**Kick-off: rice row-seeding hexacopter**

Contractors who sow flooded paddies lose seed when it is broadcast: it floats, birds take it, and the stand has no rows to weed between. They have asked us for a six-rotor drone that shoots pelleted rice into the mud in straight rows.

**Work**
- Carries 15 kg of pellets. These are 4 to 5 mm across, 9 to 11 mm long, about 0.2 g each and 0.8 kg a litre.
- Sows five rows 250 mm apart, flying 1 to 1.5 m above the mud.
- Sows 100 kg a hectare at 2.5 m/s.
- Pellets leave at up to 18 m/s, adjustable, so that they bury themselves.
- One charge empties a full hopper and leaves 20% in the battery.

**Aircraft**
- Takes the plug-in pack that our customers already own: 51.8 V, 22 Ah, 224 x 110 x 282 mm, 7.3 kg. It must change without tools.
- At most 40 kg with battery, without seed.
- Full thrust at least 1.7 times the loaded weight.
- Takes off from a 3.2 m circle.
- Packs into 1.5 x 1.0 m of a pickup's bed, 1.0 m high. One person does this without tools.
- Survives a landing at twice the loaded weight.
- Works in rain, splashed mud and seed dust, at 5 to 40 °C.

**Business**
- 30 machines a year, in small lots.
- Build cost of 9,000 euros at most, without the battery.

**Who makes it**
We are a small farm-drone maker with a machine shop, printers and an assembly bench. Within a day's drive are firms for castings, composites, sheet metal, springs, rubber, plastics moulding and forming, extrusions, circuit boards and surface treatment.

## Design

**Lift, span and the pickup bed**

With the battery the parts come to 39 kg and the leads to about 1 kg, so I count on 40 kg, the most that the brief allows. With 15 kg of seed that is 55 kg, or 540 N, so each rotor hovers at 90 N. The brief's 1.7 times asks for 153 N each. I choose direct-drive outrunners with 34 inch folding propellers that give 165 N at 3,200 r/min and 7.5 N m. At hover the torque falls in proportion, to 4.1 N m with a full hopper. That is just over the motor's 4 N m rating until 1.2 kg of seed is sown, which takes about 40 seconds.

The 3.2 m circle sets the propeller. With 864 mm discs I put the closest pair of rotors 962 mm apart, which leaves 98 mm between tips, and the whole spans 2.9 m. A 38 inch propeller with the same gap would need just over 3.2 m. A 30 inch one fits easily, but hover power rises as the diameter falls, by 13%. At 34 inches I expect 150 A hovering with full seed.

Nearly 3 m must pack into 1.5 m, so the arms fold. Arms that unplug would mean six loose arms and six power connectors to mate in a muddy field. Instead the four side arms swing along the body and the nose and tail arms drop. The front side arms lie 56 mm above the rear ones at their roots, so the 40 mm tubes pass each other. Each joint is a milled fork and tongue on an 8 mm stainless pin, locked straight by an M48 x 2 sleeve nut that screws across it by hand. A greased O-ring drags on the nut so that it does not shake loose.

**Getting pellets into mud in five lines**

Falling from 1.5 m gives a pellet only about 5 m/s. I also consider air. A 40 m/s stream pushes a pellet with about 0.04 N, which is 200 m/s², so a 300 mm tube brings it to 11 m/s, still short of 18. Two counter-rotating friction wheels per row do it directly: 34 mm wheels at 12,000 r/min have a rim speed of 21 m/s. Each row passes 6.3 g/s, so the pellets take 1.4 W, or about 3 W with slip. The two 24 mm motors give 0.007 N m each, nearly 9 W apiece.

The wheels stand 3 mm apart, so the smallest pellet is still gripped. Each motor sits on a rocker that swings 5 degrees, and one spring pulls the pair together. The gap can open to about 7.6 mm.

One metering wheel feeds all rows. Five separate meters would need five motors and five calibrations. The wheel is 60 mm across, with five lanes of nine pockets 8 mm deep. The pocket ring has 1,163 mm² of area over 94 mm of lanes, so one turn holds 109 ml or 87 g. The brief's rate is 1.9 kg/min, which is 21 r/min with full pockets. I allow 30 r/min, at which they need to be 72% full. A NEMA 17 stepper on the shaft gives 0.4 N m, or 13 N at the rim. A slit rubber lip strikes the pockets off and yields to a proud pellet. A sprung flap gives way if one wedges.

The distributor below the meter spreads the lanes into a fan of hinged shooters at 0, 7.5 and 15 degrees. Rows 250 mm apart need 9.0 and 17.6 degrees at 1 m and 6.5 and 12.9 degrees at 1.5 m. The slots of the angle bar allow up to 18.5 degrees, and a scale on the bar sets them.

**Where the arm moments go**

At full thrust a side arm's tube has 165 N x 641 mm = 106 N m at the tongue's mouth. A 40 x 1.5 mm tube in 6061-T6 has a section modulus of 1,683 mm³, so it sees 63 MPa. Carbon tubes would save about 0.8 kg over six arms, under 2% of take-off weight. The cost aim decides for aluminium.

I want printed nylon shells for the centre, because they hold the battery bay, cable ways and leg seats in one piece. They cannot hold the arms. A side arm brings 129 N m into a socket 36 mm long and 40 mm wide, and 6M/(wL²) gives 15 MPa at its edges, which nylon would creep under. So each shell holds a milled aluminium spar with three fork sockets, and two 20 x 40 x 3 mm side beams join the spars into a closed ring. Hollow 10 mm stainless dowels pin the corners, with M5 bolts through them, and no bolt of the ring clamps nylon.

At full thrust the aircraft accelerates upward at about 0.8 g, so a 2.5 kg arm takes up 45 N of its rotor's 165 N and passes on 120 N. At the front dowels that makes (120 N x 775 mm + 240 N x 380 mm)/2 = 92 N m per beam. Over 38 mm of dowel pitch it is 2.4 kN a dowel. The spar's lug loads the dowel outside the beam's two walls, so by leverage the inner wall takes more than that: up to 3.0 kN, or 101 MPa of bearing.

The legs are 25 x 1.5 mm tubes splayed 15 degrees. Landing at twice the weight puts 270 N on each. With 126 mm of offset below the bracket that is 34 N m and 55 MPa. Prying loads each M6 insert in the shell with about 0.7 kN.

**Making thirty a year**

No steel injection mould pays at this volume. Shells, leg clamps and the housings of the meter and the shooters are printed in PA12. Spars, forks, tube clamps, saddles and hubs are milled, while pins, sleeve nuts and wheel hubs are turned. Beams, arms and legs are sawn tube with drilled holes, and flat plates are laser cut. Simple tools pay in three places. The hopper of about 20 litres is rotationally moulded polyethylene with 3 mm walls, the two ASA covers are vacuum formed over one shape, and the small tyres are moulded on to their hubs. The hopper's scatter is taken up by 8 mm bolt holes in its rails and 1 mm of room round its neck.

**Leads, assembly and service**

The battery drops into a bay at the nose, on to a socket with floating contacts, rated 250 A and 400 A in a burst, against 350 A. A thumb latch holds it. The arms' power leads run inside the frame and the arm tubes, round each tongue's hub, with 34 mm of slack where a fold takes 28. The seeder has its own fused 12 V converter and a gasketed control box.

People reach between the rotors to the hopper and the battery, and the transmitter alone is too little to hold the rotors off meanwhile. So a latching button stands on the tail cover, behind the hopper. Pressed in, it keeps the flight controller from starting any of the six, and the controller lights its ring to show it. A broken lead holds them too. The controller heeds the button only while the rotors stand, so a knock in flight stops nothing.

Assembly starts with shells, spars and beams, then forks, legs and rails. The hopper follows, then the meter, which twists on from below, the distributor, shooters and control box. Arms, boards, covers and propellers come next, and the lid and the battery last. A shooter comes off with two hinge screws, its ring bolts and its plugs.

**Against the brief**

- Payload: 15 kg fills 18.8 of about 20 litres. Met.
- Rows at 1 to 1.5 m: met by geometry. Scatter in the downwash is to be tested.
- Rate: it needs pockets at least 72% full. To be tested.
- Speed: 21 m/s at the rim. Adjustable through the wheel controllers. The pellet's own speed and depth are to be tested.
- One charge: sowing takes 8 minutes. The mean current is about 124 A with the seeder, and 80% of 22 Ah lasts 8.5 minutes, which leaves only half a minute for take-off, the turns of a 1,200 m run and the way back. That points to a miss: mass must come off, or the buyer be asked about a smaller fill. To be tested.
- Mass: 40 kg estimated, with nothing in hand below the limit. To be weighed; if it is over, carbon arm tubes take off 0.8 kg.
- Thrust: 990/540 = 1.8 against 1.7. Not shown: thrust and mass are estimates, so a rotor is to be measured on a stand, and the pack's maker must confirm 350 A.
- Circle: 2.9 m of 3.2 m. Met.
- Packed: about 1.25 x 0.85 m, 0.87 m high, within 1.5 x 1.0 x 1.0 m. The size is met, and it folds by hand. Loading by one person is missed: at about 33 kg without the battery it is too heavy to lift into the bed, as ISO 11228-1 stops at 25 kg. Before release it needs a ramp and clip-on wheels for the skids, which add cost and take room in the pickup. The ramp's length, the wheels' clips and size, and how far they must raise the middle guide tube to pass the ramp's top edge have to be worked out, and the model has neither ramp nor wheels. Whether one person can then load it is to be tested.
- Battery: it changes by hand. Met. Whether the bay's 0.5 mm a side and the plug suit a customer's pack has to be checked.
- Landing: the leg tubes hold, at 55 MPa, or 110 MPa on one skid, against a yield of 240 MPa. The printed brackets and the inserts are to be tested.
- Rain, mud and heat: to be tested, the motors with a full hopper.
- Cost: not costed; quotes must show it against 9,000 euros before release. Aluminium tubes, tool-free printing and one meter for five rows serve it.

Some weak spots stay open. Each sleeve nut takes ten turns to free. The gap between shells and beams has no seal, so the shells drain and the boards are varnished. The middle guide tube stands only 15 mm above flat ground, so how far the foam and the legs together give in a hard landing has to be worked out, and the tube shortened if it touches. An 11 mm pellet can lie crosswise in the 12 mm cone tip, and the wheels cannot open that far, so the vibrators must align it. The way from there to the wheels must be narrowed to under 9 mm, the shortest pellet. The 3 mm gap does not suit bare paddy. 
The safety button only keeps rotors from starting: running ones are stopped by the transmitter, and nothing on the aircraft cuts their power but drawing the battery. While a hand goes to the button, the transmitter alone holds them off. A cut-off worked from outside the discs has to be added.

design.py (build123d, millimetres) builds the pieces and their assembly, and ends with product, the parts list, where each made piece names the folder of its shop programs. Its other words: bodies: what moves as one, the first standing still; joins: how the copies of a body hold; joints: a tree, each at 0 in the pose drawn; stops: copies that meet at the end of a range; loops: pins that close a linkage; followers: pushed along until they touch; springs: their two ends; cables: drawn only; order: each copy with the way it comes from, and how far; show: about six seconds of the product at work; limbs: a latch, tab or flap that bends as part of its piece; carries: the load of its use; yearly: how many are made in a year; spec: the ratings, loads, sizes and flows of such a product; drives: what moves each axis; tools: tool points with their payload; balances: it walks, flies, swims or balances. Part 1 of 5:

FILE: design.py
"""Rice row-seeding hexacopter: a cross-folding airframe with a hopper, a pocket-wheel meter and five friction-wheel shooters."""
import functools
import math

from build123d import *


# ---- Arms. An arm's x runs outward from the shoulder of its fork; a fork's +y is the side that it folds to.
SIDE_ROOT, SIDE_SWEEP, SIDE_ARM = (222, 244), 22, 709
END_ROOT, END_ARM = 380, 527
FRONT_LEVEL, END_LEVEL, REAR_LEVEL = 652, 632, 596
DIHEDRAL = 1.5
FRONT_ROLL = 3  # a leaning pin lifts a front arm over the rear one as it folds
FOLD, END_FOLD = 107, 78  # the side arms fold along the body, the nose and tail arms downward
ARM_D, ARM_WALL, ARM_TIP = 40, 1.5, 49
FORK_L, FORK_W, FORK_H, FORK_R = 50, 56, 58, 8
NOSE_D, NOSE_L = 47.9, 18
SLOT_H, SLOT_END, SLOT_FLOOR = 28, -40, -24
SPIGOT_L, SPIGOT_W, SPIGOT_H, SPIGOT_R = 42, 40, 44, 5.2
SPIGOT_ROOM, SPIGOT_DEPTH, SPIGOT_ROOM_R = (32, 28), 45, 6.5
FORK_SCREWS, FORK_WIRE_D = (-65, -83), 22  # an XT60 plug passes the fork and the tongue
CRADLE = [(-54, 29), (-24, 29), (-24, 45), (-54, 53)]  # a folded nose or tail arm lies against it
PIN_AT, PIN_D, PIN_PLAY, PIN_HEAD, PIN_GROOVE, PIN_END = (-24, 13), 8, 0.04, (13, 2.5), (6, 0.75), 3
TONGUE_T, TONGUE_TAIL, TONGUE_SHOULDER, TONGUE_L = 27.9, -35, 19, 68
TONGUE_WIRE_D, TONGUE_WIRE_Y, TONGUE_RELIEF = 20, -8.5, 8.5  # the leads' way runs on from the round hub that they fold over
SLACK_FROM, SLACK_WAVE, SLACK_SWAY, SLACK_WAVES = 60, 96, 11, 3  # 34 mm of spare lead lie in each tube; a fold takes 28
TUBE_SEAT, TUBE_FIT, DOWEL_AT, DOWEL, DOWEL_HOLE = 22, 40.1, 32, (4, 45), 3.97
LOCK_D, LOCK_PITCH, LOCK_FROM, LOCK_RELIEF, LOCK_TRAVEL, LOCK_OFF = 48, 2, 40, (44.5, 4), 20, 32  # M48 x 2
LOCK_CORD = 2  # an O-ring in the relief, squeezed by 10% and run in silicone grease, keeps the sleeve from shaking loose
SLEEVE_D, SLEEVE_L, SLEEVE_BORE, SLEEVE_THREAD, SLEEVE_TAPER = 54, 68, 48.1, 42, (51, 14)
FLUTES, FLUTE_D, FLUTE_AT, FLUTE_L = 8, 10, 31, 44
COLLAR_AT, COLLAR_L, COLLAR_D, COLLAR_SCREWS, COLLAR_EAR = -112, 44, 47, (14, 26), 31

# ---- Motor mounts: x from the rotor's axis, z from the tube's.
CLAMP_X, CLAMP_D, CLAMP_FILLET, CLAMP_LUG, CLAMP_SLIT = (-46, ARM_TIP), 46, 5.2, (16, -35), 2
CLAMP_FLANGE, CLAMP_WINDOWS, CLAMP_WINDOW = (18.5, 22.5), (-20, 27), (8, 26)
PINCH_X, PINCH_Z, TIE_X, TIE_HOLE = (-33, -4, 24), -29.5, (-18, 11), 5
CLAMP_BORE, CLAMP_LEAD, CLAMP_RIVETS, CLAMP_SIGHT, RIVET_D = 40.05, 0.8, (-4, 13), 40, 3.2  # the rivets key the rotor's axis to the tube
RIVET_PLAY = 0.1  # ISO 15983: a blind rivet's hole is 0.1 to 0.2 wider than its shank, which swells as it is set
RIVET_HOLE = round(RIVET_D + RIVET_PLAY, 1)
SADDLE_X, SADDLE_W, SADDLE_R, SADDLE_WALL, SADDLE_ROOF, SADDLE_TOP = (-84, ARM_TIP), 64, 5, 2, 3.5, 53
FIN_END, FIN_TOP, FIN_GROOVES, FIN_GROOVE = -54, 59, (-78, -72, -66, -60), 3  # cooling fins over the speed controller
MOTOR_SEAT = (19.9, 1.2)  # pilots the motor's base
FLOOR_T, BOSS_R, POCKET_R, SADDLE_TAP = 1.5, 4, 4.5, 12
SADDLE_FOOT = CLAMP_FLANGE[1] + FLOOR_T
SADDLE_SCREWS = [(x, y) for x in (-38, 41) for y in (-28, 28)]
WIRE_HOLE_X, WIRE_HOLE_D, PHASE_HOLE, PHASE_HOLE_D = 22, 16, (0, 22), 12
ESC_AT, ESC, ESC_SCREWS = -38, (80, 35, 18), [(-66, -12), (-66, 12)]
SPREADER_X, SPREADER_W, HEAT_PAD = (-76, -24), 32, (1.5, 0.3)  # the controller's heat goes through a squeezed pad into the saddle's roof
SADDLE_DRAINS = [(-77, -24), (-77, 24)]
PAD_Z = SADDLE_TOP - SADDLE_ROOF - HEAT_PAD[0] + HEAT_PAD[1]
MOTOR_D, MOTOR_H, MOTOR_BAND, MOTOR_PCD, PROP_PCD, MOTOR_PILOT = 104, 41, (7, 31), 40, 31, 12
MOTOR_BEARINGS, MOTOR_BEARING = (3, 24), (12, 24, 6)
HUB_L, HUB_W, HUB_D, HUB_T, HUB_TOP_T, BLADE_BOLT, BLADE_ROOT = 98, 28, 46, 10, 4, 36, (26, 12)
HUB_Z, HUB_COUNTERBORE = SADDLE_TOP + MOTOR_H, (8, 4)
BLADE_ROWS = [(44, 18, 0, 10), (54, 21, 0, 10), (70, 30, 8, 9), (90, 45, 14, 8), (115, 59, 16, 7), (145, 68, 14.5, 6), (190, 68, 11.5, 5), (250, 60, 9, 4.2),
              (330, 46, 7, 3.2), (390, 33, 6, 2.4), (418, 23, 5.5, 1.8), (432, 10, 5, 1.2)]  # radius, chord, angle, thickness: a 34 inch propeller
CONING, BLADE_SWING, BLADE_FOLD = 1, 144, 85
BLADE_BUSH, BLADE_PLAY = (10, 6.1), 0.2
BLADE_CORD, BLADE_GLAND = 2, (15, 1.75)  # an O-ring round each bush drags with about 0.3 N m, so that a folded blade stays
WORK_LIGHT, WORK_LIGHT_X, TIE = (116, 50, 19), 5, (3.6, 1)

# ---- Centre frame. Outlines are halves: x, and the distance from the middle toward the nose or the tail.
DECK, FRAME_WALL, RIM_H = 686, 3, 12
FRAME_OUTLINE = [(181, 186), (185.5, 196), (161.5, 255.5), (62, 300), (42, 328)]
RIM_OUTLINE = [(181, 150), (189, 190), (168, 260), (46, 336)]
NOSE_FROM, TAIL_FROM = 98, 142
BELLY = [(55, 578), (150, 616)]  # the nose's underside, from its chin to its flanks
LEG_SEAT, INSERT = 556, (8, 12.7)  # M6 heat-set inserts, 8.7 over the knurl
RIB_T, KEEL_X, KEEL_TOP, DRAIN_D = 4, 25, 610, 5
SOCKET_W, SOCKET_H, PRINT_PLAY = 54, 60, 0.15
# A milled spar in each shell holds three forks and is pinned to both side beams: the arms' moments run round a closed metal ring
SPAR_MOUTH, SPAR_W, SPAR_H, SPAR_PLAY, SPAR_ROOM = -56, 50, 56, 0.1, 0.4
SPAR_WEB, SPAR_TIE, SPAR_TIE_AT, SPAR_R, SPAR_LUG = 5, 4, 235, 8.5, 6
SPAR_DIAGONAL = [(144, 240), (SPAR_W / 2, 304)]
SPAR_STEPS = {-1: (84, 102), 1: (85, 55)}  # nose and tail: where the top and the underside step from the end socket's level to the side sockets'
SPAR_NECK, SPAR_HEEL, SPAR_LUG_TOP, SPAR_WINDOW, SPAR_WINDOW_D = 255, 172, 672, -172, 22
BEAM, BEAM_WALL, BEAM_R, BEAM_X, BEAM_Z, BEAM_Y, BEAM_BOLTS = (20, 40), 3, 1, 167, 648, (-158, 204), (-148, -110, 154, 194)
BEAM_ROOM = 0.5  # the shells stand clear of the beams, which seat on the spars' lugs
BEAM_SLEEVE, BEAM_SLEEVE_FLANGE, BEAM_LINER = (10, 5.3), (15, 1.5), (4, 1.5)  # hollow dowels take the shear and the bolts' pull; liners guard the leads
SPAR_LUG_X = (BEAM_X - BEAM[0] / 2 - SPAR_LUG, BEAM_X - BEAM[0] / 2)
TANK_BOLTS, TANK_BOLT_X, TANK_HOLE, TANK_NUT = (-45, 75), 145, 8, (7, 15)  # wide holes take up the moulding's scatter
TANK_RAIL, TANK_RAIL_Y, TANK_RIVETS, TANK_RIVET_D = (45, 30, 3), (-60, 90), (-48, 15, 78), 4.8  # an angle under each beam carries the hopper
TANK_RIVET_HOLE = round(TANK_RIVET_D + RIVET_PLAY, 1)
TANK_SEAT, RAIL_HEEL = BEAM_Z - BEAM[1] / 2, BEAM_X + BEAM[0] / 2 + TANK_RAIL[2]
BATTERY, BATTERY_Y, BATTERY_Z = (224, 110, 282), -153, 475
LEDGE, PLUG_W, PLUG_Y, PLUG_Z, SOCKET_Z, SOCKET_SCREW = 120, 44, -219, 640, 612, 32
PLUG_PINS, PLUG_GAP, BAY_PLAY, BAY_LEAD, BAY_REAR, LEDGE_H = (13, 10, 14), 1, 0.5, 2, 604, 14
MAIN_LEAD_Z, DATA_LEAD_Z = (624.5, 634.5), 631  # the main leads leave the socket's left side, the pack's CAN lead its right
LATCH_Y, LATCH_Z, LATCH_W, LATCH_T, LATCH_BITE, LATCH_TOP = -135, 618, 26, 3, 3.6, 730  # hooks over the battery's right ledge; a thumb frees it
LATCH_FOOT, LATCH_SCREWS, LATCH_ROOM, LATCH_ROOT, LATCH_SWING, LATCH_PLAY = (116, 134, 44), [(128, -17), (128, 17)], 135, 652, 6, 0.8
PDB, PDB_AT, PDB_HOLES, PDB_SPACER = (130, 58, 3.2), (0, -261.5, 668), (58, 24.5), 10
TRAY, TRAY_AT, TRAY_HOLES = (200, 110, 1.5), (0, 215, 668), (78, 47)
ANTENNA_AT, CAMERA_AT, CAMERA_SCREW = (155, 294), -298, 36
RADAR_AT, RADAR_SCREW = (0, 242, 162), 34  # behind the control box and level with its floor, so that nothing stands in the beam
ARM_PLUG, ARM_PLUG_AT = (30, 16, 9), (122, 241)  # the three tail arms unplug at their roots
LOOP_HOLES, LOOP_LEAD, TAIL_HOLE, CABLE_HOLE_D = [(-66, -222), (-4, -252)], 10, (-104, 186), 18
COVER_T, COVER_TOP, HUMP_TOP, COVER_FLANGE = 2, 712, 729, 4
COVER_FOOT = [(0, 60, 70), (174, 60, 42), (208, 194, 42), (170, 262, 56), (46, 336, 50)]  # x, distance, slope of the facet that starts there
HUMP_FOOT = [(0, 222, 65), (78, 222, 70), (78, 304, 66), (56, 320, 60)]
COVER_RECESS, RECESS_Z = (52, 14, 2), 719.5
COVER_POSTS = [(135, 165), (98, 277)]
COVER_VENT, COVER_VENT_AT = (5, 14), (36, 325)
SWITCH_AT, SWITCH_D, SWITCH_THREAD, SWITCH_L, SWITCH_NUT = (118, 190), 16, 12, 26, (19, 3)  # on the tail cover: keeps the rotors from starting

# ---- Landing gear. A leg's z runs up the tube from the skid; its x points outward.
SKID_X, SKID_Z, SKID_L, LEG_Y, SPLAY = 282, 23, 750, 138, 15
LEG_D, LEG_WALL, LEG_FOOT, LEG_SOCKET_D, LEG_BOLT = 25, 1.5, 16, 33, 36
LEG_TOP = 540
FOAM_D, FOAM_WALL, FOAM_L = 46, 10.8, 195
PLUG_HEAD, PLUG_STEM = 4, 14
BRACKET_FLANGE, BRACKET_BOLT, BRACKET_L, BRACKET_PINCH = (46, 66, 7), 25, 66, (40, 56)
PINCH_OUT, PINCH_W, PINCH_SLIT = 19, 16, 2
SET_HOLE = 3  # a pin through clamp and leg sets each clamp's height and heading while it is tightened
BRACE_D, BRACE_TOP, BRACE_RING, BRACE_TAB = 11, 153, (27, 14), (10, 13)
RAIL_D, RAIL_WALL, LOW_RAIL_Z, BOX_RAIL_Z, RAIL_EYE, RAIL_GAP = 20, 1, 191, 280, 26, 45
STAY_Z, STAY_BAR, STAY_L, STAY_SCREWS = 328, (16, 14), 134, (10, 43)
ROD_D, ROD_WALL, ROD_Y, ROD_Z, ROD_L, ROD_TIES = 10, 1, 27, 344, 440, (-24, 24)
ROD_BREAK = 0.3  # on both edges of each end
YOKE_X, YOKE_BOW, HANGER_X, HANGER_W, HANGER_BOLTS = 176, 36, (212, 230), 40, (-11, 11)
CLIP_AT, CLIP_REACH, CLIP_FOOT, CLIP_SCREWS = [(248.4, -128, 593), (251, 165, 669.1)], 61, (38, 28), (-14, 14)  # where the folded side arms lie
CLIP_BORE, CLIP_WALL, CLIP_W, CLIP_MOUTH, CLIP_ROOT = 42.6, 5, 20, 35, 10
SHELF_Z, SHELF, SHELF_T, SHELF_GRIP = 476, ((-166, -92), (5, 112)), 4, 477
RADIO, RADIO_AT, CONVERTER, CONVERTER_AT, CONVERTER_SCREWS = (56, 76, 22), (-135, 72), (62, 76, 24), (-123, 42), [(-17, -29), (17, -29)]
PLUG_PAIR_Z = 445
BOX, BOX_Y, BOX_Z, BOX_WALL, BOX_SADDLES, CAP_SCREW = (256, 53, 156), 152, 224, 2, 100, 16
BOX_SCREWS = [*((x, z) for x in (-120, -40, 40, 120) for z in (-70, 70)), (-120, 0), (120, 0)]
BOX_GASKET, BOX_GASKET_GAP, BOX_RIM, BOX_LID_T, BOX_SKIRT = (4, 3), 2.1, 6, 2.5, (2, 6)  # soft foam, squeezed by 30%
XT60_X, XT60_Y, XT60_PITCH = (22, 46, 34, -22, -34, -46), 13, 7.2  # each arm's socket on the power board
MAIN_PADS, MAIN_HOLE, CONVERTER_PLUG = [(-10, -16), (10, -16)], 7, (-30, -22)
AVIONICS_PLUGS = [(-7, 21), (7, 21), (-56, -3.5), (56, -3.5)]  # camera bar, flight controller, sensors, radio
SEEDER_PLUG_Y, SERIAL_PLUG, RECEIVER_PLUG, RECEIVER_AT = 38, (80, -10), (-80, -20), (111, 198)
BOARD, BOARD_HOLES, BOARD_POST = (190, 100, 1.6), (89, 44), 7
BOX_INLETS, SERIAL_INLET, INLET_Y, INLET_D, INLET_H = (-80, -60, -40, -20, 0, 20, 40, 60, 80), -100, 180, 12, 11  # sealed plugs on the box's roof
BOX_ROOF, WHIP_HOLE = BOX_Z + BOX[2] / 2, (170, 182, 5)
BOX_WHIP, STAY_WHIP = (146, 162, 156), 66

# ---- Hopper. Rows: height, half width, front, back.
HOPPER_ROWS = [(482, 61, -61, 61), (590, 140, -84, 96), (622, 154, -86, 120), (676, 154, -86, 138), (737, 165, -86, 138),
               (784, 165, -86, 138), (792, 165, -94, 138), (837, 165, -94, 138), (864, 110, -82, 126)]
HOPPER_WALL, HOPPER_R, SHOULDER_R, NECK_D, NECK_Z, OUTLET_D = 3, 14, 4, 122, 460, 110
HOPPER_STEP, STEP_PLAY, STEP_R = 132, 4, 4  # a step in each flank sits on its rail
NECK_PLAY, NECK_GASKET = 1, (122, 110, 3)  # room for the moulding's scatter; the foam is squeezed by a third
FILL_D, FILL_Y, LID_D, LID_H = 162, 22, 198, 10
LID_TABS, LID_TURN, TAB_R, TAB_T, TAB_SPAN, TAB_RAMP = 3, 25, 85.8, 4, (-10, 12.5), 1.6  # pushed down and turned; the ramps rise by 6 degrees
STOP_R, STOP_SPAN, NOTCH_R, NOTCH_CORNER = 83.8, (12.5, 16), 87.5, 3.2  # a post behind each tab meets its notch's ends, shut and open
DETENT_AT, DETENT_R, DETENT_BITE, DETENT_ARM = 65, 3, 1, 22  # a sprung tongue of the skirt clicks into the rim
GASKET, GASKET_SEAT = (184, 178, 4), 3  # extra soft EPDM sponge, 20 kPa at its 25% of squeeze: 35 N
LUG_Z, LUGS, BAYONET, BAYONET_RAMP = 470, (90, 210, 330), 20, 1.2

# ---- Meter: y and z from the wheel's axis.
METER_AT = (0, 11, 420)
WHEEL_D, LANES, LANE_W, LANE_RIB, POCKETS, POCKET_DEPTH, VANE = 60, 5, 18.8, 1.5, 9, 8, 2
LANE_PITCH = LANE_W + LANE_RIB
WHEEL_L = LANES * LANE_PITCH + LANE_RIB
BAFFLE_GAP, FILL_OPENING = 5.3, 47.1
BAFFLE_Z = WHEEL_D / 2 + BAFFLE_GAP
BAFFLE_TOP = 38
LIP_W, LIP_T, LIP_Z, LIP_GRIP, LIP_ROOM, LIP_SLIT = 97, 3, (30.4, 53), 7, 13, 2.5  # a rubber lip closes the baffle's gap and gives way to a proud pellet
HOOD_WALL, HOOD_R, LANE_WALL_FROM = 1.5, 7, -22
METER_ROOM = [(-FILL_OPENING, BAFFLE_Z), (-31, 11), (-31, -40), (-26, -46), (-26, -62), (4, -62), (4, -49), (45, -27), (45, BAFFLE_Z)]
METER_IN, METER_OUT, METER_WALL, METER_COLLAR_D, METER_TOP, STEPPER_X = 52, 58, 3, 136, 57, 61
STEPPER, STEPPER_L, STEPPER_HOLES, STEPPER_PILOT = 42, 60, 31, 22  # NEMA 17
SHAFT_STEPS, SHAFT_FLAT, SHAFT_SET, SHAFT_BORE = [(8, -62), (10, -METER_IN), (12, 33)], 4, 44, (5, 23)  # diameter, and where it starts
DRIVE_SEAT, END_SEAT = 21.04, 16.04  # a 6801 and a 688 bearing are bonded in
MAGNET, ENCODER = (6, 3), (38, 30)
END_PLATE_T, END_SCREWS, CUP_D, CUP_L, ENCODER_SCREW = 4, (27, 25), 47, 80, 15
FLAP_AT, FLAP_OPEN, FLAP_PIN_D, FLAP_WINDOW = (-38, -27), 20, 3, (-23, -7)
COIL_X, COIL_ROOM = (-19, 19), 12
COIL_R, COIL_WIRE, COIL_TURNS, COIL_PITCH, COIL_LEGS, COIL_KINK = 2.5, 0.7, 5, 0.9, (13, 11.3), 30
MANIFOLD_Z, MANIFOLD, MANIFOLD_SCREW_Z, OUTLET = 368, (132, 42, 20), 363, (22, 32)

# ---- Shooters: origin on the hinge, -z along the seed's way, y across the wheels.
FAN_CENTRE, FAN_R, FAN_STEP = 630, 345, 7.5
FAN = [k * FAN_STEP for k in (-2, -1, 0, 1, 2)]
FAN_RANGES = [(-3.5, 6), (-5, 5), (-5, 5), (-5, 5), (-6, 3.5)]
CASE_T, CASE_W, CASE_Z, CASE_R, CASE_WALL, CASE_SEAM = 38, 105, (-144, -12), 10, 2, 2
CASE_FLOOR = CASE_WALL - CASE_T / 2
EAR_Y, CASE_POSTS, LEAD_HOLE = (16.3, 21), [(-41, -48), (41, -48)], (-7, -34)
CHAIN_PLUG, LEAD_NOTCH = (12, 15, 7), 4.4  # the supply plugs in at the front; the signal lead is laid in from the seam
BUSH_D, BUSH_L, BUSH_FLANGE, BUSH_BORE = 6, 5.3, (9, 1), 3.6
CONE_TOP, CONE_L, CONE_D, CONE_WALL, CONE_STRAP, CONE_SEAT = -12, 68, (20, 12), 1.6, (32, -26), -7
PAD_D, PAD_T = 8, 3
VIBRATOR_AT, VIBRATOR = (19.5, -60), (12, 20)
FRICTION_D, FRICTION_GAP, FRICTION_Z, TYRE_W, TYRE_BORE = 34, 3, -107.5, 10, 28  # for pelleted rice, 4 to 5 mm across and 9 to 11 long
TYRE_KEYS, TYRE_KEY = (-2.5, 2.5), (26.2, 2)  # the tyre is bonded to its primed hub, and keyed in two grooves
FRICTION_Y = (FRICTION_D + FRICTION_GAP) / 2
ROCKER_AT, ROCKER_X, ROCKER_T, ROCKER_SWING, ROCKER_POST_D = (26, -133.5), -14.6, 2, 5, 6
SPRING_AT, SPRING_X, SPRING_D, SPRING_WIRE, SLIDER_D = (19.5, -77), -10.5, 3.6, 0.4, 3
SLIDER_AT, SLIDER_L, SLIDER_HOLE = (20.5, -86), 6, 2.97
WHEEL_MOTOR_D, WHEEL_MOTOR_H, WHEEL_MOTOR_PCD, WHEEL_PCD, WHEEL_WEB = 24, 17.6, 16, 12, 2
WHEEL_ROOM = 1.5  # from a hub's face to the barrel, so the wheel runs free when its rocker leans
BARREL_TOP, BARREL_SOCKET, BARREL_SCREWS, GUIDE_SCREW_Z = -88, (-181, -160), (-128, -137), -173
GUIDE_D, GUIDE_BORE, GUIDE_Z, GUIDE_BOSS = 20, 14, (-270, -163), 17
BAR_Z, BAR_L, BAR_H, BAR_T, BAR_GAP, BAR_BLOCK, BAR_SCREWS = 75, 386, 26, 2, 38, 12, (-4, 10)
BAR_RISE, BAR_SLOT, TICK = 3, 4.3, 10
BAR_BREAK, BAR_SLOT_BREAK = 0.3, 0.2  # the cut edges are broken on both faces
RING_D, RING_H, RING_BORE, RING_BOSS = 28, 12, 20.3, 10

SIN, COS, TAN = (lambda a, f=f: f(math.radians(a)) for f in (math.sin, math.cos, math.tan))
SIDES = (-1, 1)
ADD, CUT, KEEP = Mode.ADD, Mode.SUBTRACT, Mode.INTERSECT
X, Y, Z = Vector(1, 0, 0), Vector(0, 1, 0), Vector(0, 0, 1)
PILOT = {2.2: 1.7, 2.9: 2.3, 3.5: 2.8, 4.2: 3.3}  # holes for thread-forming screws


# ---- Places

def facing(point, way):
    """A place whose z axis points that way."""
    way = Vector(way)
    return Plane(Vector(point), x_dir=way.cross(Y if abs(way.Z) > 0.9 else Z), z_dir=way).location


def circle_of(d, count, start=45):
    return [(d / 2 * COS(start + 360 * k / count), d / 2 * SIN(start + 360 * k / count)) for k in range(count)]


def corners(a, b):
    return [(u * a, v * b) for u in SIDES for v in SIDES]


def whole(half, end):
    """A closed outline from its right half, at the nose (-1) or the tail (1)."""
    return [(x, end * d) for x, d in half] + [(-x, end * d) for x, d in half[::-1]]


def leg_x(z):
    return SKID_X - (z - SKID_Z) * TAN(SPLAY)


# nose, front right, rear right, tail, rear left, front left: root, heading, length, roll of the fork, angle of the propeller
ARMS = [((0, -END_ROOT, END_LEVEL), -90, END_ARM, 270, 105),
        ((SIDE_ROOT[0], -SIDE_ROOT[1], FRONT_LEVEL), -SIDE_SWEEP, SIDE_ARM, FRONT_ROLL, 60),
        ((*SIDE_ROOT, REAR_LEVEL), SIDE_SWEEP, SIDE_ARM, 180, 0),
        ((0, END_ROOT, END_LEVEL), 90, END_ARM, 270, 105),
        ((-SIDE_ROOT[0], SIDE_ROOT[1], REAR_LEVEL), 180 - SIDE_SWEEP, SIDE_ARM, 0, 35),
        ((-SIDE_ROOT[0], -SIDE_ROOT[1], FRONT_LEVEL), 180 + SIDE_SWEEP, SIDE_ARM, 180 - FRONT_ROLL, 138)]
END_ARMS, SIDE_ARMS = (0, 3), (1, 2, 4, 5)
ROOTS = [Pos(root) * Rot(0, 0, heading) * Rot(0, -DIHEDRAL, 0) for root, heading, *_ in ARMS]
FORKS = [root * Rot(arm[3], 0, 0) for root, arm in zip(ROOTS, ARMS)]
UPRIGHT = [1 if arm[3] < 90 else -1 for arm in ARMS]
SOCKETS = [ROOTS[k] if k in END_ARMS else FORKS[k] for k in range(len(ARMS))]
TIPS = [root * Pos(arm[2], 0, 0) for root, arm in zip(ROOTS, ARMS)]
PROPS = [tip * Pos(0, 0, HUB_Z) * Rot(0, 0, arm[4]) for tip, arm in zip(TIPS, ARMS)]
HANDS = [Rot(0, 0, 180), Rot(0, 0, 0)]  # left and right
LEG_FEET = [(-1, -LEG_Y), (-1, LEG_Y), (1, -LEG_Y), (1, LEG_Y)]  # front left, rear left, front right, rear right
LEAN = Rot(0, -SPLAY, 0)
SHOOTERS = [Pos(0, 0, FAN_CENTRE) * Rot(0, -a, 0) * Pos(0, 0, -FAN_R) for a in FAN]


def on_leg(k, z):
    """A level place on the axis of leg k, with x outward."""
    side, y = LEG_FEET[k]
    return Pos(side * leg_x(z), y, z) * HANDS[side > 0]


def ring_x(k, swing=0):
    """Where the axis of shooter k crosses the slot of the angle bar."""
    hinge = SHOOTERS[k].position
    return hinge.X + (hinge.Z - BAR_Z) * TAN(FAN[k] + swing)


# ---- Features

PLANES = {"x": (Plane.YZ, X), "y": (Plane.XZ, Y), "z": (Plane.XY, Z)}


def outline(points, r=0):
    """A polygon; r, or a point's third number, rounds its corner."""
    with BuildSketch() as sketch:
        area = sum(a[0] * b[1] - a[1] * b[0] for a, b in zip(points, [*points[1:], points[0]]))
        Polygon(*[p[:2] for p in (points if area > 0 else points[::-1])], align=None)
        for p in points:
            if radius := (p[2] if len(p) > 2 else r):
                fillet(sketch.vertices().sort_by_distance((p[0], p[1], 0))[0], radius)
    return sketch.sketch


def rect(us, vs, r=0):
    with BuildSketch() as sketch:
        with Locations((sum(us) / 2, sum(vs) / 2)):
            size = abs(us[1] - us[0]), abs(vs[1] - vs[0])
            RectangleRounded(*size, r) if r else Rectangle(*size)
    return sketch.sketch


def slot(a, b, w):
    with BuildSketch() as sketch:
        SlotCenterPoint(((a[0] + b[0]) / 2, (a[1] + b[1]) / 2), b, w)
    return sketch.sketch


def prism(axis, sketch, span, mode=ADD):
    """Extrudes a sketch along an axis; it is drawn in (y, z), (x, z) or (x, y)."""
    plane, way = PLANES[axis]
    add(extrude(Pos(way * min(span)) * (plane * sketch), abs(span[1] - span[0]), dir=way, mode=Mode.PRIVATE), mode=mode)


def block(xs, ys, zs, mode=ADD, r=0):
    prism("z", rect(xs, ys, r), zs, mode)


def rods(axis, centres, d, span, mode=ADD):
    """Round pads along an axis, or holes."""
    with BuildSketch() as sketch:
        with Locations(*centres):
            Circle(d / 2)
    prism(axis, sketch.sketch, span, mode)


def holes(axis, centres, d, span):
    rods(axis, centres, d, span, CUT)


def turned(axis, profile, mode=ADD):
    """Revolves a profile of (diameter, position) about an axis."""
    way = PLANES[axis][1]
    plane = Plane((0, 0, 0), x_dir=way, z_dir=way.cross(Y if axis == "x" else X))
    section = outline([(p[1], p[0] / 2, *p[2:]) for p in profile])
    add(revolve(plane * section, Axis((0, 0, 0), way), mode=Mode.PRIVATE), mode=mode)


def sector(radii, zs, angles, mode=ADD):
    """Part of a ring about z."""
    add(Rot(0, 0, angles[0]) * revolve(Plane.XZ * rect(radii, zs), Axis.Z, angles[1] - angles[0], mode=Mode.PRIVATE), mode=mode)


def about(size, centre=0):
    return centre - size / 2, centre + size / 2


O = [(0, 0)]
THROUGH = (-400, 400)


# ---- Arms

def fork_slot():
    return rect((SLOT_END, 2 * NOSE_L), about(SLOT_H), 5)


def spigot_sections(end):
    """A fork's spigot and its hollow; on an end fork they are turned square to the pin."""
    turn = Rot(0, 0, 90 * end)
    return turn * rect(about(SPIGOT_W), about(SPIGOT_H), SPIGOT_R), turn * rect(*map(about, SPIGOT_ROOM), SPIGOT_ROOM_R)


def make_fork(end):
    tail, (spigot, hollow) = -FORK_L - SPIGOT_L, spigot_sections(end)
    with BuildPart() as fork:
        prism("x", rect(about(FORK_W), about(FORK_H), FORK_R), (-FORK_L, 0))
        turned("x", [(0, 0), (NOSE_D, 0), (NOSE_D, NOSE_L - 1), (NOSE_D - 2, NOSE_L), (0, NOSE_L)])
        prism("x", spigot, (tail, -FORK_L))
        chamfer(fork.faces().sort_by(Axis.X)[0].edges(), 1)
        prism("x", hollow, (tail, tail + SPIGOT_DEPTH), CUT)
        prism("y", fork_slot(), (SLOT_FLOOR, FORK_W), CUT)
        holes("x", O, FORK_WIRE_D, (tail, 0))
        holes("z", [PIN_AT], PIN_D, THROUGH)
        holes("y" if end else "z", [(x, 0) for x in FORK_SCREWS], 5, THROUGH)  # M5
    return fork.part


def make_side_fork():
    return make_fork(False)


def make_end_fork():
    return make_fork(True)


def tongue_profile():
    return [(NOSE_D, TONGUE_TAIL), (NOSE_D, LOCK_FROM - LOCK_RELIEF[1]), (LOCK_RELIEF[0], LOCK_FROM - LOCK_RELIEF[1]), (LOCK_RELIEF[0], LOCK_FROM),
            (LOCK_D, LOCK_FROM), (LOCK_D, TONGUE_L - 1.5), (LOCK_D - 3, TONGUE_L)]


def tongue_tail():
    """Plan of the tongue: a round hub about the pin, over which the leads bend, and a relief where they enter."""
    (x, y), r = PIN_AT, PIN_AT[0] - TONGUE_TAIL
    with BuildSketch() as plan:
        add(outline([(x, y + r), (x, y - r), (x + TONGUE_RELIEF, y - r), (x + TONGUE_RELIEF, -NOSE_D / 2 - 1), (TONGUE_L, -NOSE_D / 2 - 1), (TONGUE_L, y + r)]))
        add(rect((x, x + TONGUE_RELIEF), (y - r - TONGUE_RELIEF, y - r)))
        with Locations((x, y - r - TONGUE_RELIEF)):
            Circle(TONGUE_RELIEF, mode=CUT)
        with Locations(PIN_AT):
            Circle(r)
    return plan.sketch


def make_tongue():
    with BuildPart() as tongue:
        turned("x", [*tongue_profile(), (TUBE_FIT + 1, TONGUE_L), (TUBE_FIT, TONGUE_L - 0.5), (TUBE_FIT, TUBE_SEAT), (0, TUBE_SEAT), (0, TONGUE_TAIL)])
        holes("x", [(TONGUE_WIRE_Y, 0)], TONGUE_WIRE_D, (TONGUE_TAIL, TUBE_SEAT))
        for side in SIDES:
            block((TONGUE_TAIL, TONGUE_SHOULDER), about(FORK_W), (side * TONGUE_T / 2, side * FORK_H), CUT)
        prism("z", tongue_tail() + rect((TONGUE_SHOULDER, TONGUE_L), about(FORK_W)), THROUGH, KEEP)
        holes("z", [PIN_AT], PIN_D, THROUGH)
        holes("z", [(DOWEL_AT, 0)], DOWEL_HOLE, THROUGH)
    return tongue.part


def sleeve_profile():
    return [(SLEEVE_D - 1, 0), (SLEEVE_D, 0.5), (SLEEVE_D, SLEEVE_L - SLEEVE_TAPER[1]), (SLEEVE_TAPER[0], SLEEVE_L)]


def make_sleeve_nut():
    with BuildPart() as sleeve:
        turned("x", [*sleeve_profile(), (LOCK_D, SLEEVE_L), (LOCK_D, SLEEVE_THREAD), (SLEEVE_BORE, SLEEVE_THREAD), (SLEEVE_BORE, 0.5), (SLEEVE_BORE + 1, 0)])
        holes("x", circle_of(2 * FLUTE_AT, FLUTES, 0), FLUTE_D, (0, FLUTE_L))
    return sleeve.part


def pin_profile():
    d, end = PIN_D - PIN_PLAY, -FORK_H - 0.1
    return [(PIN_HEAD[0] - 1, PIN_HEAD[1]), (PIN_HEAD[0], PIN_HEAD[1] - 0.5), (PIN_HEAD[0], 0), (d, 0), (d, end), (PIN_GROOVE[0], end),
            (PIN_GROOVE[0], end - PIN_GROOVE[1]), (d, end - PIN_GROOVE[1]), (d, end - PIN_END + 0.6), (d - 1.2, end - PIN_END)]


def make_fold_pin():
    with BuildPart() as pin:
        turned("z", [(0, PIN_HEAD[1]), *pin_profile(), (0, pin_profile()[-1][1])])
    return pin.part


def make_arm_tube(length, roll):
    """The dowel lies at its fork's roll, and the rivets level."""
    with BuildPart() as tube:
        rods("x", O, ARM_D, (TUBE_SEAT, length + ARM_TIP))
        holes("x", O, ARM_D - 2 * ARM_WALL, (0, length + ARM_TIP))
        with Locations(Rot(roll, 0, 0)):
            holes("z", [(DOWEL_AT, 0)], DOWEL[0], THROUGH)
        holes("z", [(length + WIRE_HOLE_X, 0)], WIRE_HOLE_D, (0, ARM_D))
        holes("y", [(length + x, 0) for x in CLAMP_RIVETS], RIVET_HOLE, THROUGH)
    return tube.part


def make_side_arm_tube():
    return make_arm_tube(SIDE_ARM, 0)


def make_right_arm_tube():
    return make_arm_tube(SIDE_ARM, FRONT_ROLL)


def make_left_arm_tube():
    return make_arm_tube(SIDE_ARM, -FRONT_ROLL)


def make_end_arm_tube():
    return make_arm_tube(END_ARM, 90)


def make_collar_half():
    """Two of these grip an arm's tip, as its buffer when it is folded."""
    screw_x, screw_z = COLLAR_SCREWS
    with BuildPart() as half:
        rods("x", O, COLLAR_D, about(COLLAR_L))
        prism("y", rect(about(COLLAR_L), about(2 * COLLAR_EAR), 6), (0, 4))
        rods("y", [(x, screw_z) for x in (-screw_x, screw_x)], 9, (0, 5))
        rods("y", [(x, -screw_z) for x in (-screw_x, screw_x)], 9, (0, 11))
        holes("x", O, ARM_D, THROUGH)
        block(THROUGH, (-COLLAR_D, 0.5), THROUGH, CUT)
        holes("y", [(x, screw_z) for x in (-screw_x, screw_x)], 3.9, THROUGH)
        holes("y", [(x, screw_z) for x in (-screw_x, screw_x)], 7.4, (5, COLLAR_D))
        holes("y", [(x, -screw_z) for x in (-screw_x, screw_x)], PILOT[3.5], THROUGH)
    return half.part


def clamp_section():
    with BuildSketch() as section:
        Circle(CLAMP_D / 2)
        add(rect(about(CLAMP_D), (CLAMP_FLANGE[1], CLAMP_D)), mode=CUT)
        add(rect(about(SADDLE_W), CLAMP_FLANGE))
        add(rect(about(CLAMP_LUG[0]), (CLAMP_LUG[1], 0), 2))
        fillet(section.vertices().filter_by(lambda v: abs(math.hypot(v.X, v.Y) - CLAMP_D / 2) < 0.01 and v.Y < CLAMP_FLANGE[1] - 1), CLAMP_FILLET)
    return section.sketch


def clamp_window(x):
    reach = (CLAMP_WINDOW[1] - CLAMP_WINDOW[0]) / 2
    return slot((x, -reach - 2), (x, reach - 2), CLAMP_WINDOW[0])


def make_tube_clamp():
    with BuildPart() as clamp:
        prism("x", clamp_section(), CLAMP_X)
        turned("x", [(0, CLAMP_X[0]), (CLAMP_BORE + 2 * CLAMP_LEAD, CLAMP_X[0]), (CLAMP_BORE, CLAMP_X[0] + CLAMP_LEAD), (CLAMP_BORE, CLAMP_X[1]), (0, CLAMP_X[1])], CUT)
        holes("y", [(x, 0) for x in (*CLAMP_RIVETS, CLAMP_SIGHT)], RIVET_HOLE, THROUGH)
        block(THROUGH, about(CLAMP_SLIT), (CLAMP_LUG[1], 0), CUT)
        for x in CLAMP_WINDOWS:
            prism("y", clamp_window(x), THROUGH, CUT)
        holes("y", [(x, PINCH_Z) for x in PINCH_X], 4.5, (-CLAMP_D, 0))
        holes("y", [(x, PINCH_Z) for x in PINCH_X], 4, (0, CLAMP_D))  # M4
        holes("y", [(x, PINCH_Z) for x in TIE_X], TIE_HOLE, THROUGH)
        holes("z", SADDLE_SCREWS, 3.4, (0, CLAMP_D))
        holes("z", [(WIRE_HOLE_X, 0)], WIRE_HOLE_D, (0, CLAMP_D))
    return clamp.part


def saddle_outline():
    return rect(SADDLE_X, about(SADDLE_W), SADDLE_R)


def saddle_room():
    """The speed controller's room, with a boss for each screw."""
    (back, _), _, (front, y), _ = [(x, abs(y)) for x, y in SADDLE_SCREWS]
    x0, x1, side, tip = SADDLE_X[0] + SADDLE_WALL, SADDLE_X[1] - SADDLE_WALL, SADDLE_W / 2 - SADDLE_WALL, y - BOSS_R
    half = [(x0, side, POCKET_R), (back - 10, side, POCKET_R), (back - BOSS_R, tip, BOSS_R), (back + BOSS_R, tip, BOSS_R), (back + 10, side, POCKET_R),
            (front - 10, side, POCKET_R), (front - BOSS_R, tip, BOSS_R), (x1, tip, POCKET_R)]
    return outline(half + [(x, -y, r) for x, y, r in half[::-1]])


def fin_outline():
    return saddle_outline() & rect((SADDLE_X[0], FIN_END), about(SADDLE_W))


def make_motor_saddle():
    with BuildPart() as saddle:
        prism("z", saddle_outline(), (SADDLE_FOOT, SADDLE_TOP))
        prism("z", fin_outline(), (SADDLE_TOP, FIN_TOP))
        for x in FIN_GROOVES:
            block(about(FIN_GROOVE, x), THROUGH, (SADDLE_TOP, FIN_TOP), CUT)
        rods("z", O, MOTOR_SEAT[0], (SADDLE_TOP, SADDLE_TOP + MOTOR_SEAT[1]))
        prism("z", saddle_room(), (SADDLE_FOOT, SADDLE_TOP - SADDLE_ROOF), CUT)
        holes("z", circle_of(MOTOR_PCD, 4), 4.5, THROUGH)
        holes("z", [PHASE_HOLE], PHASE_HOLE_D, THROUGH)
        holes("z", SADDLE_SCREWS, 3, (SADDLE_FOOT, SADDLE_FOOT + SADDLE_TAP))  # M3
    return saddle.part


def make_saddle_floor():
    with BuildPart() as floor:
        prism("z", saddle_outline(), (0, FLOOR_T))
        holes("z", SADDLE_SCREWS + ESC_SCREWS + SADDLE_DRAINS, 3.4, THROUGH)
        holes("z", [(WIRE_HOLE_X, 0)], WIRE_HOLE_D, THROUGH)
    return floor.part


def hub_outline():
    with BuildSketch() as sketch:
        SlotOverall(HUB_L, HUB_W)
        Circle(HUB_D / 2)
        fillet(sketch.vertices().filter_by(lambda v: abs(v.X) < HUB_D / 2 and abs(v.Y) > 1), 8)
    return sketch.sketch


def make_propeller_hub():
    with BuildPart() as hub:
        prism("z", hub_outline(), (0, HUB_T))
        holes("z", O, MOTOR_PILOT, THROUGH)
        holes("z", circle_of(PROP_PCD, 4), 4.5, THROUGH)
        holes("z", circle_of(PROP_PCD, 4), HUB_COUNTERBORE[0], (HUB_T - HUB_COUNTERBORE[1], HUB_T))
        holes("z", circle_of(2 * BLADE_BOLT, 2, 0), 6, THROUGH)  # M6
    return hub.part


def make_blade_bush():
    """Takes the bolt's pull, so that the blade swings freely."""
    with BuildPart() as bush:
        rods("z", O, BLADE_BUSH[0], (0, BLADE_ROOT[1] + BLADE_PLAY))
        chamfer(bush.faces().sort_by(Axis.Z)[0].edges(), 0.3)
        holes("z", O, BLADE_BUSH[1], THROUGH)
    return bush.part


def make_hub_plate():
    with BuildPart() as plate:
        with BuildSketch():
            SlotOverall(HUB_L, HUB_W)
            SlotOverall(BLADE_BOLT, HUB_W / 2, mode=CUT)
        extrude(amount=HUB_TOP_T)
        holes("z", circle_of(2 * BLADE_BOLT, 2, 0), 6.2, THROUGH)
    return plate.part


# ---- Centre frame

def spar_levels(end):
    """Underside and top of the side sockets, and of the end socket."""
    drop = round((FORK_L + SPIGOT_L - SPAR_MOUTH) / 2 * SIN(DIHEDRAL))
    return about(SPAR_H, (REAR_LEVEL if end > 0 else FRONT_LEVEL) - drop), about(SPAR_H, END_LEVEL - drop)


def spar_plan(end):
    """Three sockets, a web from each to the next, and a lug along each beam."""
    def on_side(x, y):
        return SIDE_ROOT[0] + x * COS(SIDE_SWEEP) - y * SIN(SIDE_SWEEP), SIDE_ROOT[1] + x * SIN(SIDE_SWEEP) + y * COS(SIDE_SWEEP)

    def meet(a, b, c, d):
        (u, v), (p, q) = (b[0] - a[0], b[1] - a[1]), (d[0] - c[0], d[1] - c[1])
        t = ((c[0] - a[0]) * q - (c[1] - a[1]) * p) / (u * q - v * p)
        return a[0] + t * u, a[1] + t * v

    tail, half, (inner, outer) = -FORK_L - SPIGOT_L, SPAR_W / 2, SPAR_LUG_X
    near, far = ([on_side(x, y) for x in (tail, SPAR_MOUTH)] for y in (-half, half))
    (x0, d0), (x1, d1) = SPAR_DIAGONAL
    rise = SPAR_WEB / 2 * math.hypot(x1 - x0, d1 - d0) / (x0 - x1)
    inside, outside = ([(x, d + way * rise) for x, d in SPAR_DIAGONAL] for way in SIDES)
    back, front = ([(0, d), (1, d)] for d in about(SPAR_TIE, SPAR_TIE_AT))
    start, mouth, root = (TAIL_FROM if end > 0 else NOSE_FROM) + FRAME_WALL + 0.5, END_ROOT + SPAR_MOUTH, END_ROOT + tail
    edge = [(*meet(near[0], far[0], *back), SPAR_R), (*meet(near[0], far[0], (inner, 0), (inner, 1)), 20), (inner, start), (outer, start), (*meet(*near, (outer, 0), (outer, 1)), SPAR_R),
            (*near[1], 2), (*far[1], 2), (*meet(*far, *outside), SPAR_R), (*outside[1], SPAR_R), (half, mouth, 2)]
    window = [(*meet(*front, *inside), SPAR_R), *([(*meet(*inside, (0, root), (1, root)), SPAR_R)] if end > 0 else [(*meet(*inside, (80, 0), (80, 1)), SPAR_R), (40, root, SPAR_R)])]
    with BuildSketch() as plan:
        for points, mode in ((edge, ADD), (window, CUT)):
            add(outline([(x, end * d, *r) for x, d, *r in points] + [(-x, end * d, *r) for x, d, *r in points[::-1]]), mode=mode)
        if end < 0:  # the webs swell round the power board's screws
            for side in SIDES:
                for (x, d), slope in zip(((PDB_HOLES[0], -PDB_AT[1] + way * PDB_HOLES[1]) for way in SIDES), (0, math.degrees(math.atan2(d1 - d0, x0 - x1)))):
                    add(Pos(side * x, -d) * Rot(0, 0, side * slope) * outline([(-16, 0), (0, -4.6, 12), (16, 0), (0, 4.6, 12)]))
    return plan.sketch


def spar_layers(end):
    """From the bottom up: the plan of each layer, and its span."""
    (side_low, side_top), (end_low, end_top) = spar_levels(end)
    plan, (top_step, low_step) = spar_plan(end), SPAR_STEPS[end]
    if end < 0:
        return [(plan & rect(about(2 * low_step), THROUGH), (end_low, side_low)), (plan, (side_low, end_top)), (plan - rect(about(2 * top_step), THROUGH), (end_top, side_top))]
    lugs = [rect([side * x for x in SPAR_LUG_X], (TAIL_FROM + FRAME_WALL + 0.5, BEAM_Y[1])) for side in SIDES]
    return [(plan - rect(about(2 * low_step), (SPAR_NECK, 400)) - rect(THROUGH, (0, SPAR_HEEL)), (side_low, end_low)), (plan, (end_low, side_top)),
            ((plan & rect(about(2 * top_step), (SPAR_NECK, 400))) + lugs, (side_top, end_top)), (lugs[0] + lugs[1], (end_top, SPAR_LUG_TOP))]


def spar_socket():
    return rect(about(SPIGOT_W + SPAR_PLAY), about(SPIGOT_H + SPAR_PLAY), SPIGOT_R)


def arms_at(end):
    return [k for k, arm in enumerate(ARMS) if arm[0][1] * end > 0]


def beam_bolts(end):
    return [(y, BEAM_Z) for y in BEAM_BOLTS if y * end > 0]


def fork_screws(k):
    """The countersunk heads lie just under the spar's faces."""
    return [SOCKETS[k] * facing((x, 0, side * (SPAR_H / 2 - 0.5)), Z * side) for side in SIDES for x in FORK_SCREWS]


def make_spar(end):
    with BuildPart() as spar:
        for plan, span in spar_layers(end):
            prism("z", plan, span)
        for k in arms_at(end):
            with Locations(SOCKETS[k]):
                prism("x", spar_socket(), (-FORK_L - SPIGOT_L - 2, -FORK_L), CUT)
            with Locations(*fork_screws(k)):
                turned("z", [(0, 3), (17.2, 3), (5.5, -2.85), (5.5, -9), (0, -9)], CUT)
        holes("x", beam_bolts(end), BEAM_SLEEVE[0], THROUGH)
        if end < 0:
            holes("x", [(SPAR_WINDOW, BEAM_Z)], SPAR_WINDOW_D, THROUGH)
            holes("z", [(x, PDB_AT[1] + y) for x, y in corners(*PDB_HOLES)], 3, (PDB_AT[2] - PDB_SPACER - 10, DECK))  # M3
    return spar.part


def make_nose_spar():
    return make_spar(-1)


def make_tail_spar():
    return make_spar(1)


def frame_tub(frame_from, end, belly):
    """The open shell of the nose or the tail, with its rim."""
    plan = outline(whole([(FRAME_OUTLINE[0][0], frame_from), *FRAME_OUTLINE], end), 4)
    section = [(x, z) for x, z in belly] + [(200, belly[-1][1]), (200, DECK + 9)]
    section = outline(section + [(-x, z) for x, z in section[::-1]])
    with BuildPart() as room:
        prism("z", offset(plan, -FRAME_WALL, mode=Mode.PRIVATE), (LEG_SEAT, DECK))
        prism("y", offset(section, -FRAME_WALL, mode=Mode.PRIVATE), THROUGH, KEEP)
    with BuildPart() as skin:
        prism("z", plan, (LEG_SEAT, DECK))
        prism("y", section, THROUGH, KEEP)
        prism("z", outline(whole(RIM_OUTLINE, end), 6), (DECK - FRAME_WALL, DECK))
        prism("z", outline(whole([(RIM_OUTLINE[2][0] - 14, RIM_OUTLINE[2][1] - 4), (RIM_OUTLINE[3][0] - 2, RIM_OUTLINE[3][1] - 6)], end), 3), (DECK - RIM_H, DECK))
    return skin.part, room.part

def frame_fittings(room, end, frame_from, beam_y, keel_from, posts=()):
    """Ribs, posts, the collars of the forks, the seats of beams and spar, and the wall that closes the cover's open end."""
    sockets, cover_posts = [SOCKETS[k] for k in arms_at(end)], [(side * x, end * d) for x, d in COVER_POSTS for side in SIDES]
    with BuildPart() as ribs:
        block(about(256), about(RIB_T, end * SPAR_TIE_AT), (LEG_SEAT, KEEL_TOP))
        for side in SIDES:
            block(about(RIB_T, side * KEEL_X), (end * keel_from, end * 330), (LEG_SEAT, KEEL_TOP))
        rods("z", cover_posts, 10, (LEG_SEAT, DECK))
        if posts:
            rods("z", posts, 8, (LEG_SEAT, TRAY_AT[2]))
        add(room, mode=KEEP)
    with BuildPart() as wall:
        add(HANDS[end < 0] * cover_form(COVER_T + 0.3))
        block(about(2 * FRAME_OUTLINE[0][0]), (end * frame_from, end * (frame_from + FRAME_WALL)), (DECK, HUMP_TOP), KEEP)
    add([ribs.part, wall.part])
    rods("z", cover_posts, 10, (DECK - 1, COVER_TOP - COVER_T))
    with Locations(*sockets):
        prism("x", rect(about(SOCKET_W), about(SOCKET_H), 4), (SPAR_MOUTH + 1.2, -FORK_L))
    end_fork = FORKS[END_ARMS[end > 0]]
    with Locations(end_fork):
        prism("z", outline(CRADLE, 2), about(SOCKET_W))
    with Locations(end_fork * Pos(PIN_AT) * Rot(0, 0, END_FOLD) * Pos(-Vector(PIN_AT))):
        holes("x", O, NOSE_D, (PIN_AT[0], TONGUE_L))
    clip_x, clip_y, clip_z = CLIP_AT[end > 0]
    for side in SIDES:
        block((side * (BEAM_X - 9), side * (BEAM_X + 12)), beam_y, about(BEAM[1] + 8, BEAM_Z))
        rods("x", beam_bolts(end), BEAM_SLEEVE_FLANGE[0] + 6, (side * BEAM_X, side * FRAME_OUTLINE[0][0]))
        prism("x", rect(about(CLIP_FOOT[0], clip_y), about(CLIP_FOOT[1], clip_z), 3), (side * (BEAM_X + 11), side * (clip_x - CLIP_REACH)))
        holes("x", [(clip_y + y, clip_z) for y in CLIP_SCREWS], PILOT[3.5], (side * (clip_x - CLIP_REACH - 10), side * clip_x))
    for plan, (low, _) in spar_layers(end)[:2]:  # the spar is lowered on to the ribs
        prism("z", offset(plan, SPAR_ROOM, mode=Mode.PRIVATE), (low, DECK), CUT)
    with Locations(*sockets):
        prism("x", rect(about(SPIGOT_W + 2 * PRINT_PLAY), about(SPIGOT_H + 2 * PRINT_PLAY), SPIGOT_R), (SPAR_MOUTH - 2, 0), CUT)
        prism("x", rect(about(FORK_H + 1), about(FORK_H + 1), FORK_R), (-FORK_L, 0), CUT)
    for socket in sockets:  # for the lower screws; they drain the shell too
        down = -1 if (socket * Pos(Z)).position.Z > socket.position.Z else 1
        with Locations(socket):
            holes("z", [(x, 0) for x in FORK_SCREWS], 12, (down * SPAR_H / 2, down * 100))
    for side in SIDES:
        block(about(BEAM[0] + 2 * BEAM_ROOM, side * BEAM_X), (end * (frame_from - 1), BEAM_Y[end > 0] + end * 2), about(BEAM[1] + 2 * BEAM_ROOM, BEAM_Z), CUT)
        holes("x", beam_bolts(end), BEAM_SLEEVE[0] + 2 * PRINT_PLAY, (side * BEAM_X, side * 190))
        holes("x", beam_bolts(end), BEAM_SLEEVE_FLANGE[0] + 1, (side * FRAME_OUTLINE[0][0], side * 190))
    holes("z", cover_posts, PILOT[3.5], (COVER_TOP - 18, COVER_TOP))
    if posts:
        holes("z", posts, PILOT[2.9], (TRAY_AT[2] - 11, DECK))
    holes("z", [(side * leg_x(LEG_SEAT), end * LEG_Y + y) for side, y in corners(1, BRACKET_BOLT)], INSERT[0], (LEG_SEAT, LEG_SEAT + INSERT[1] + 2))
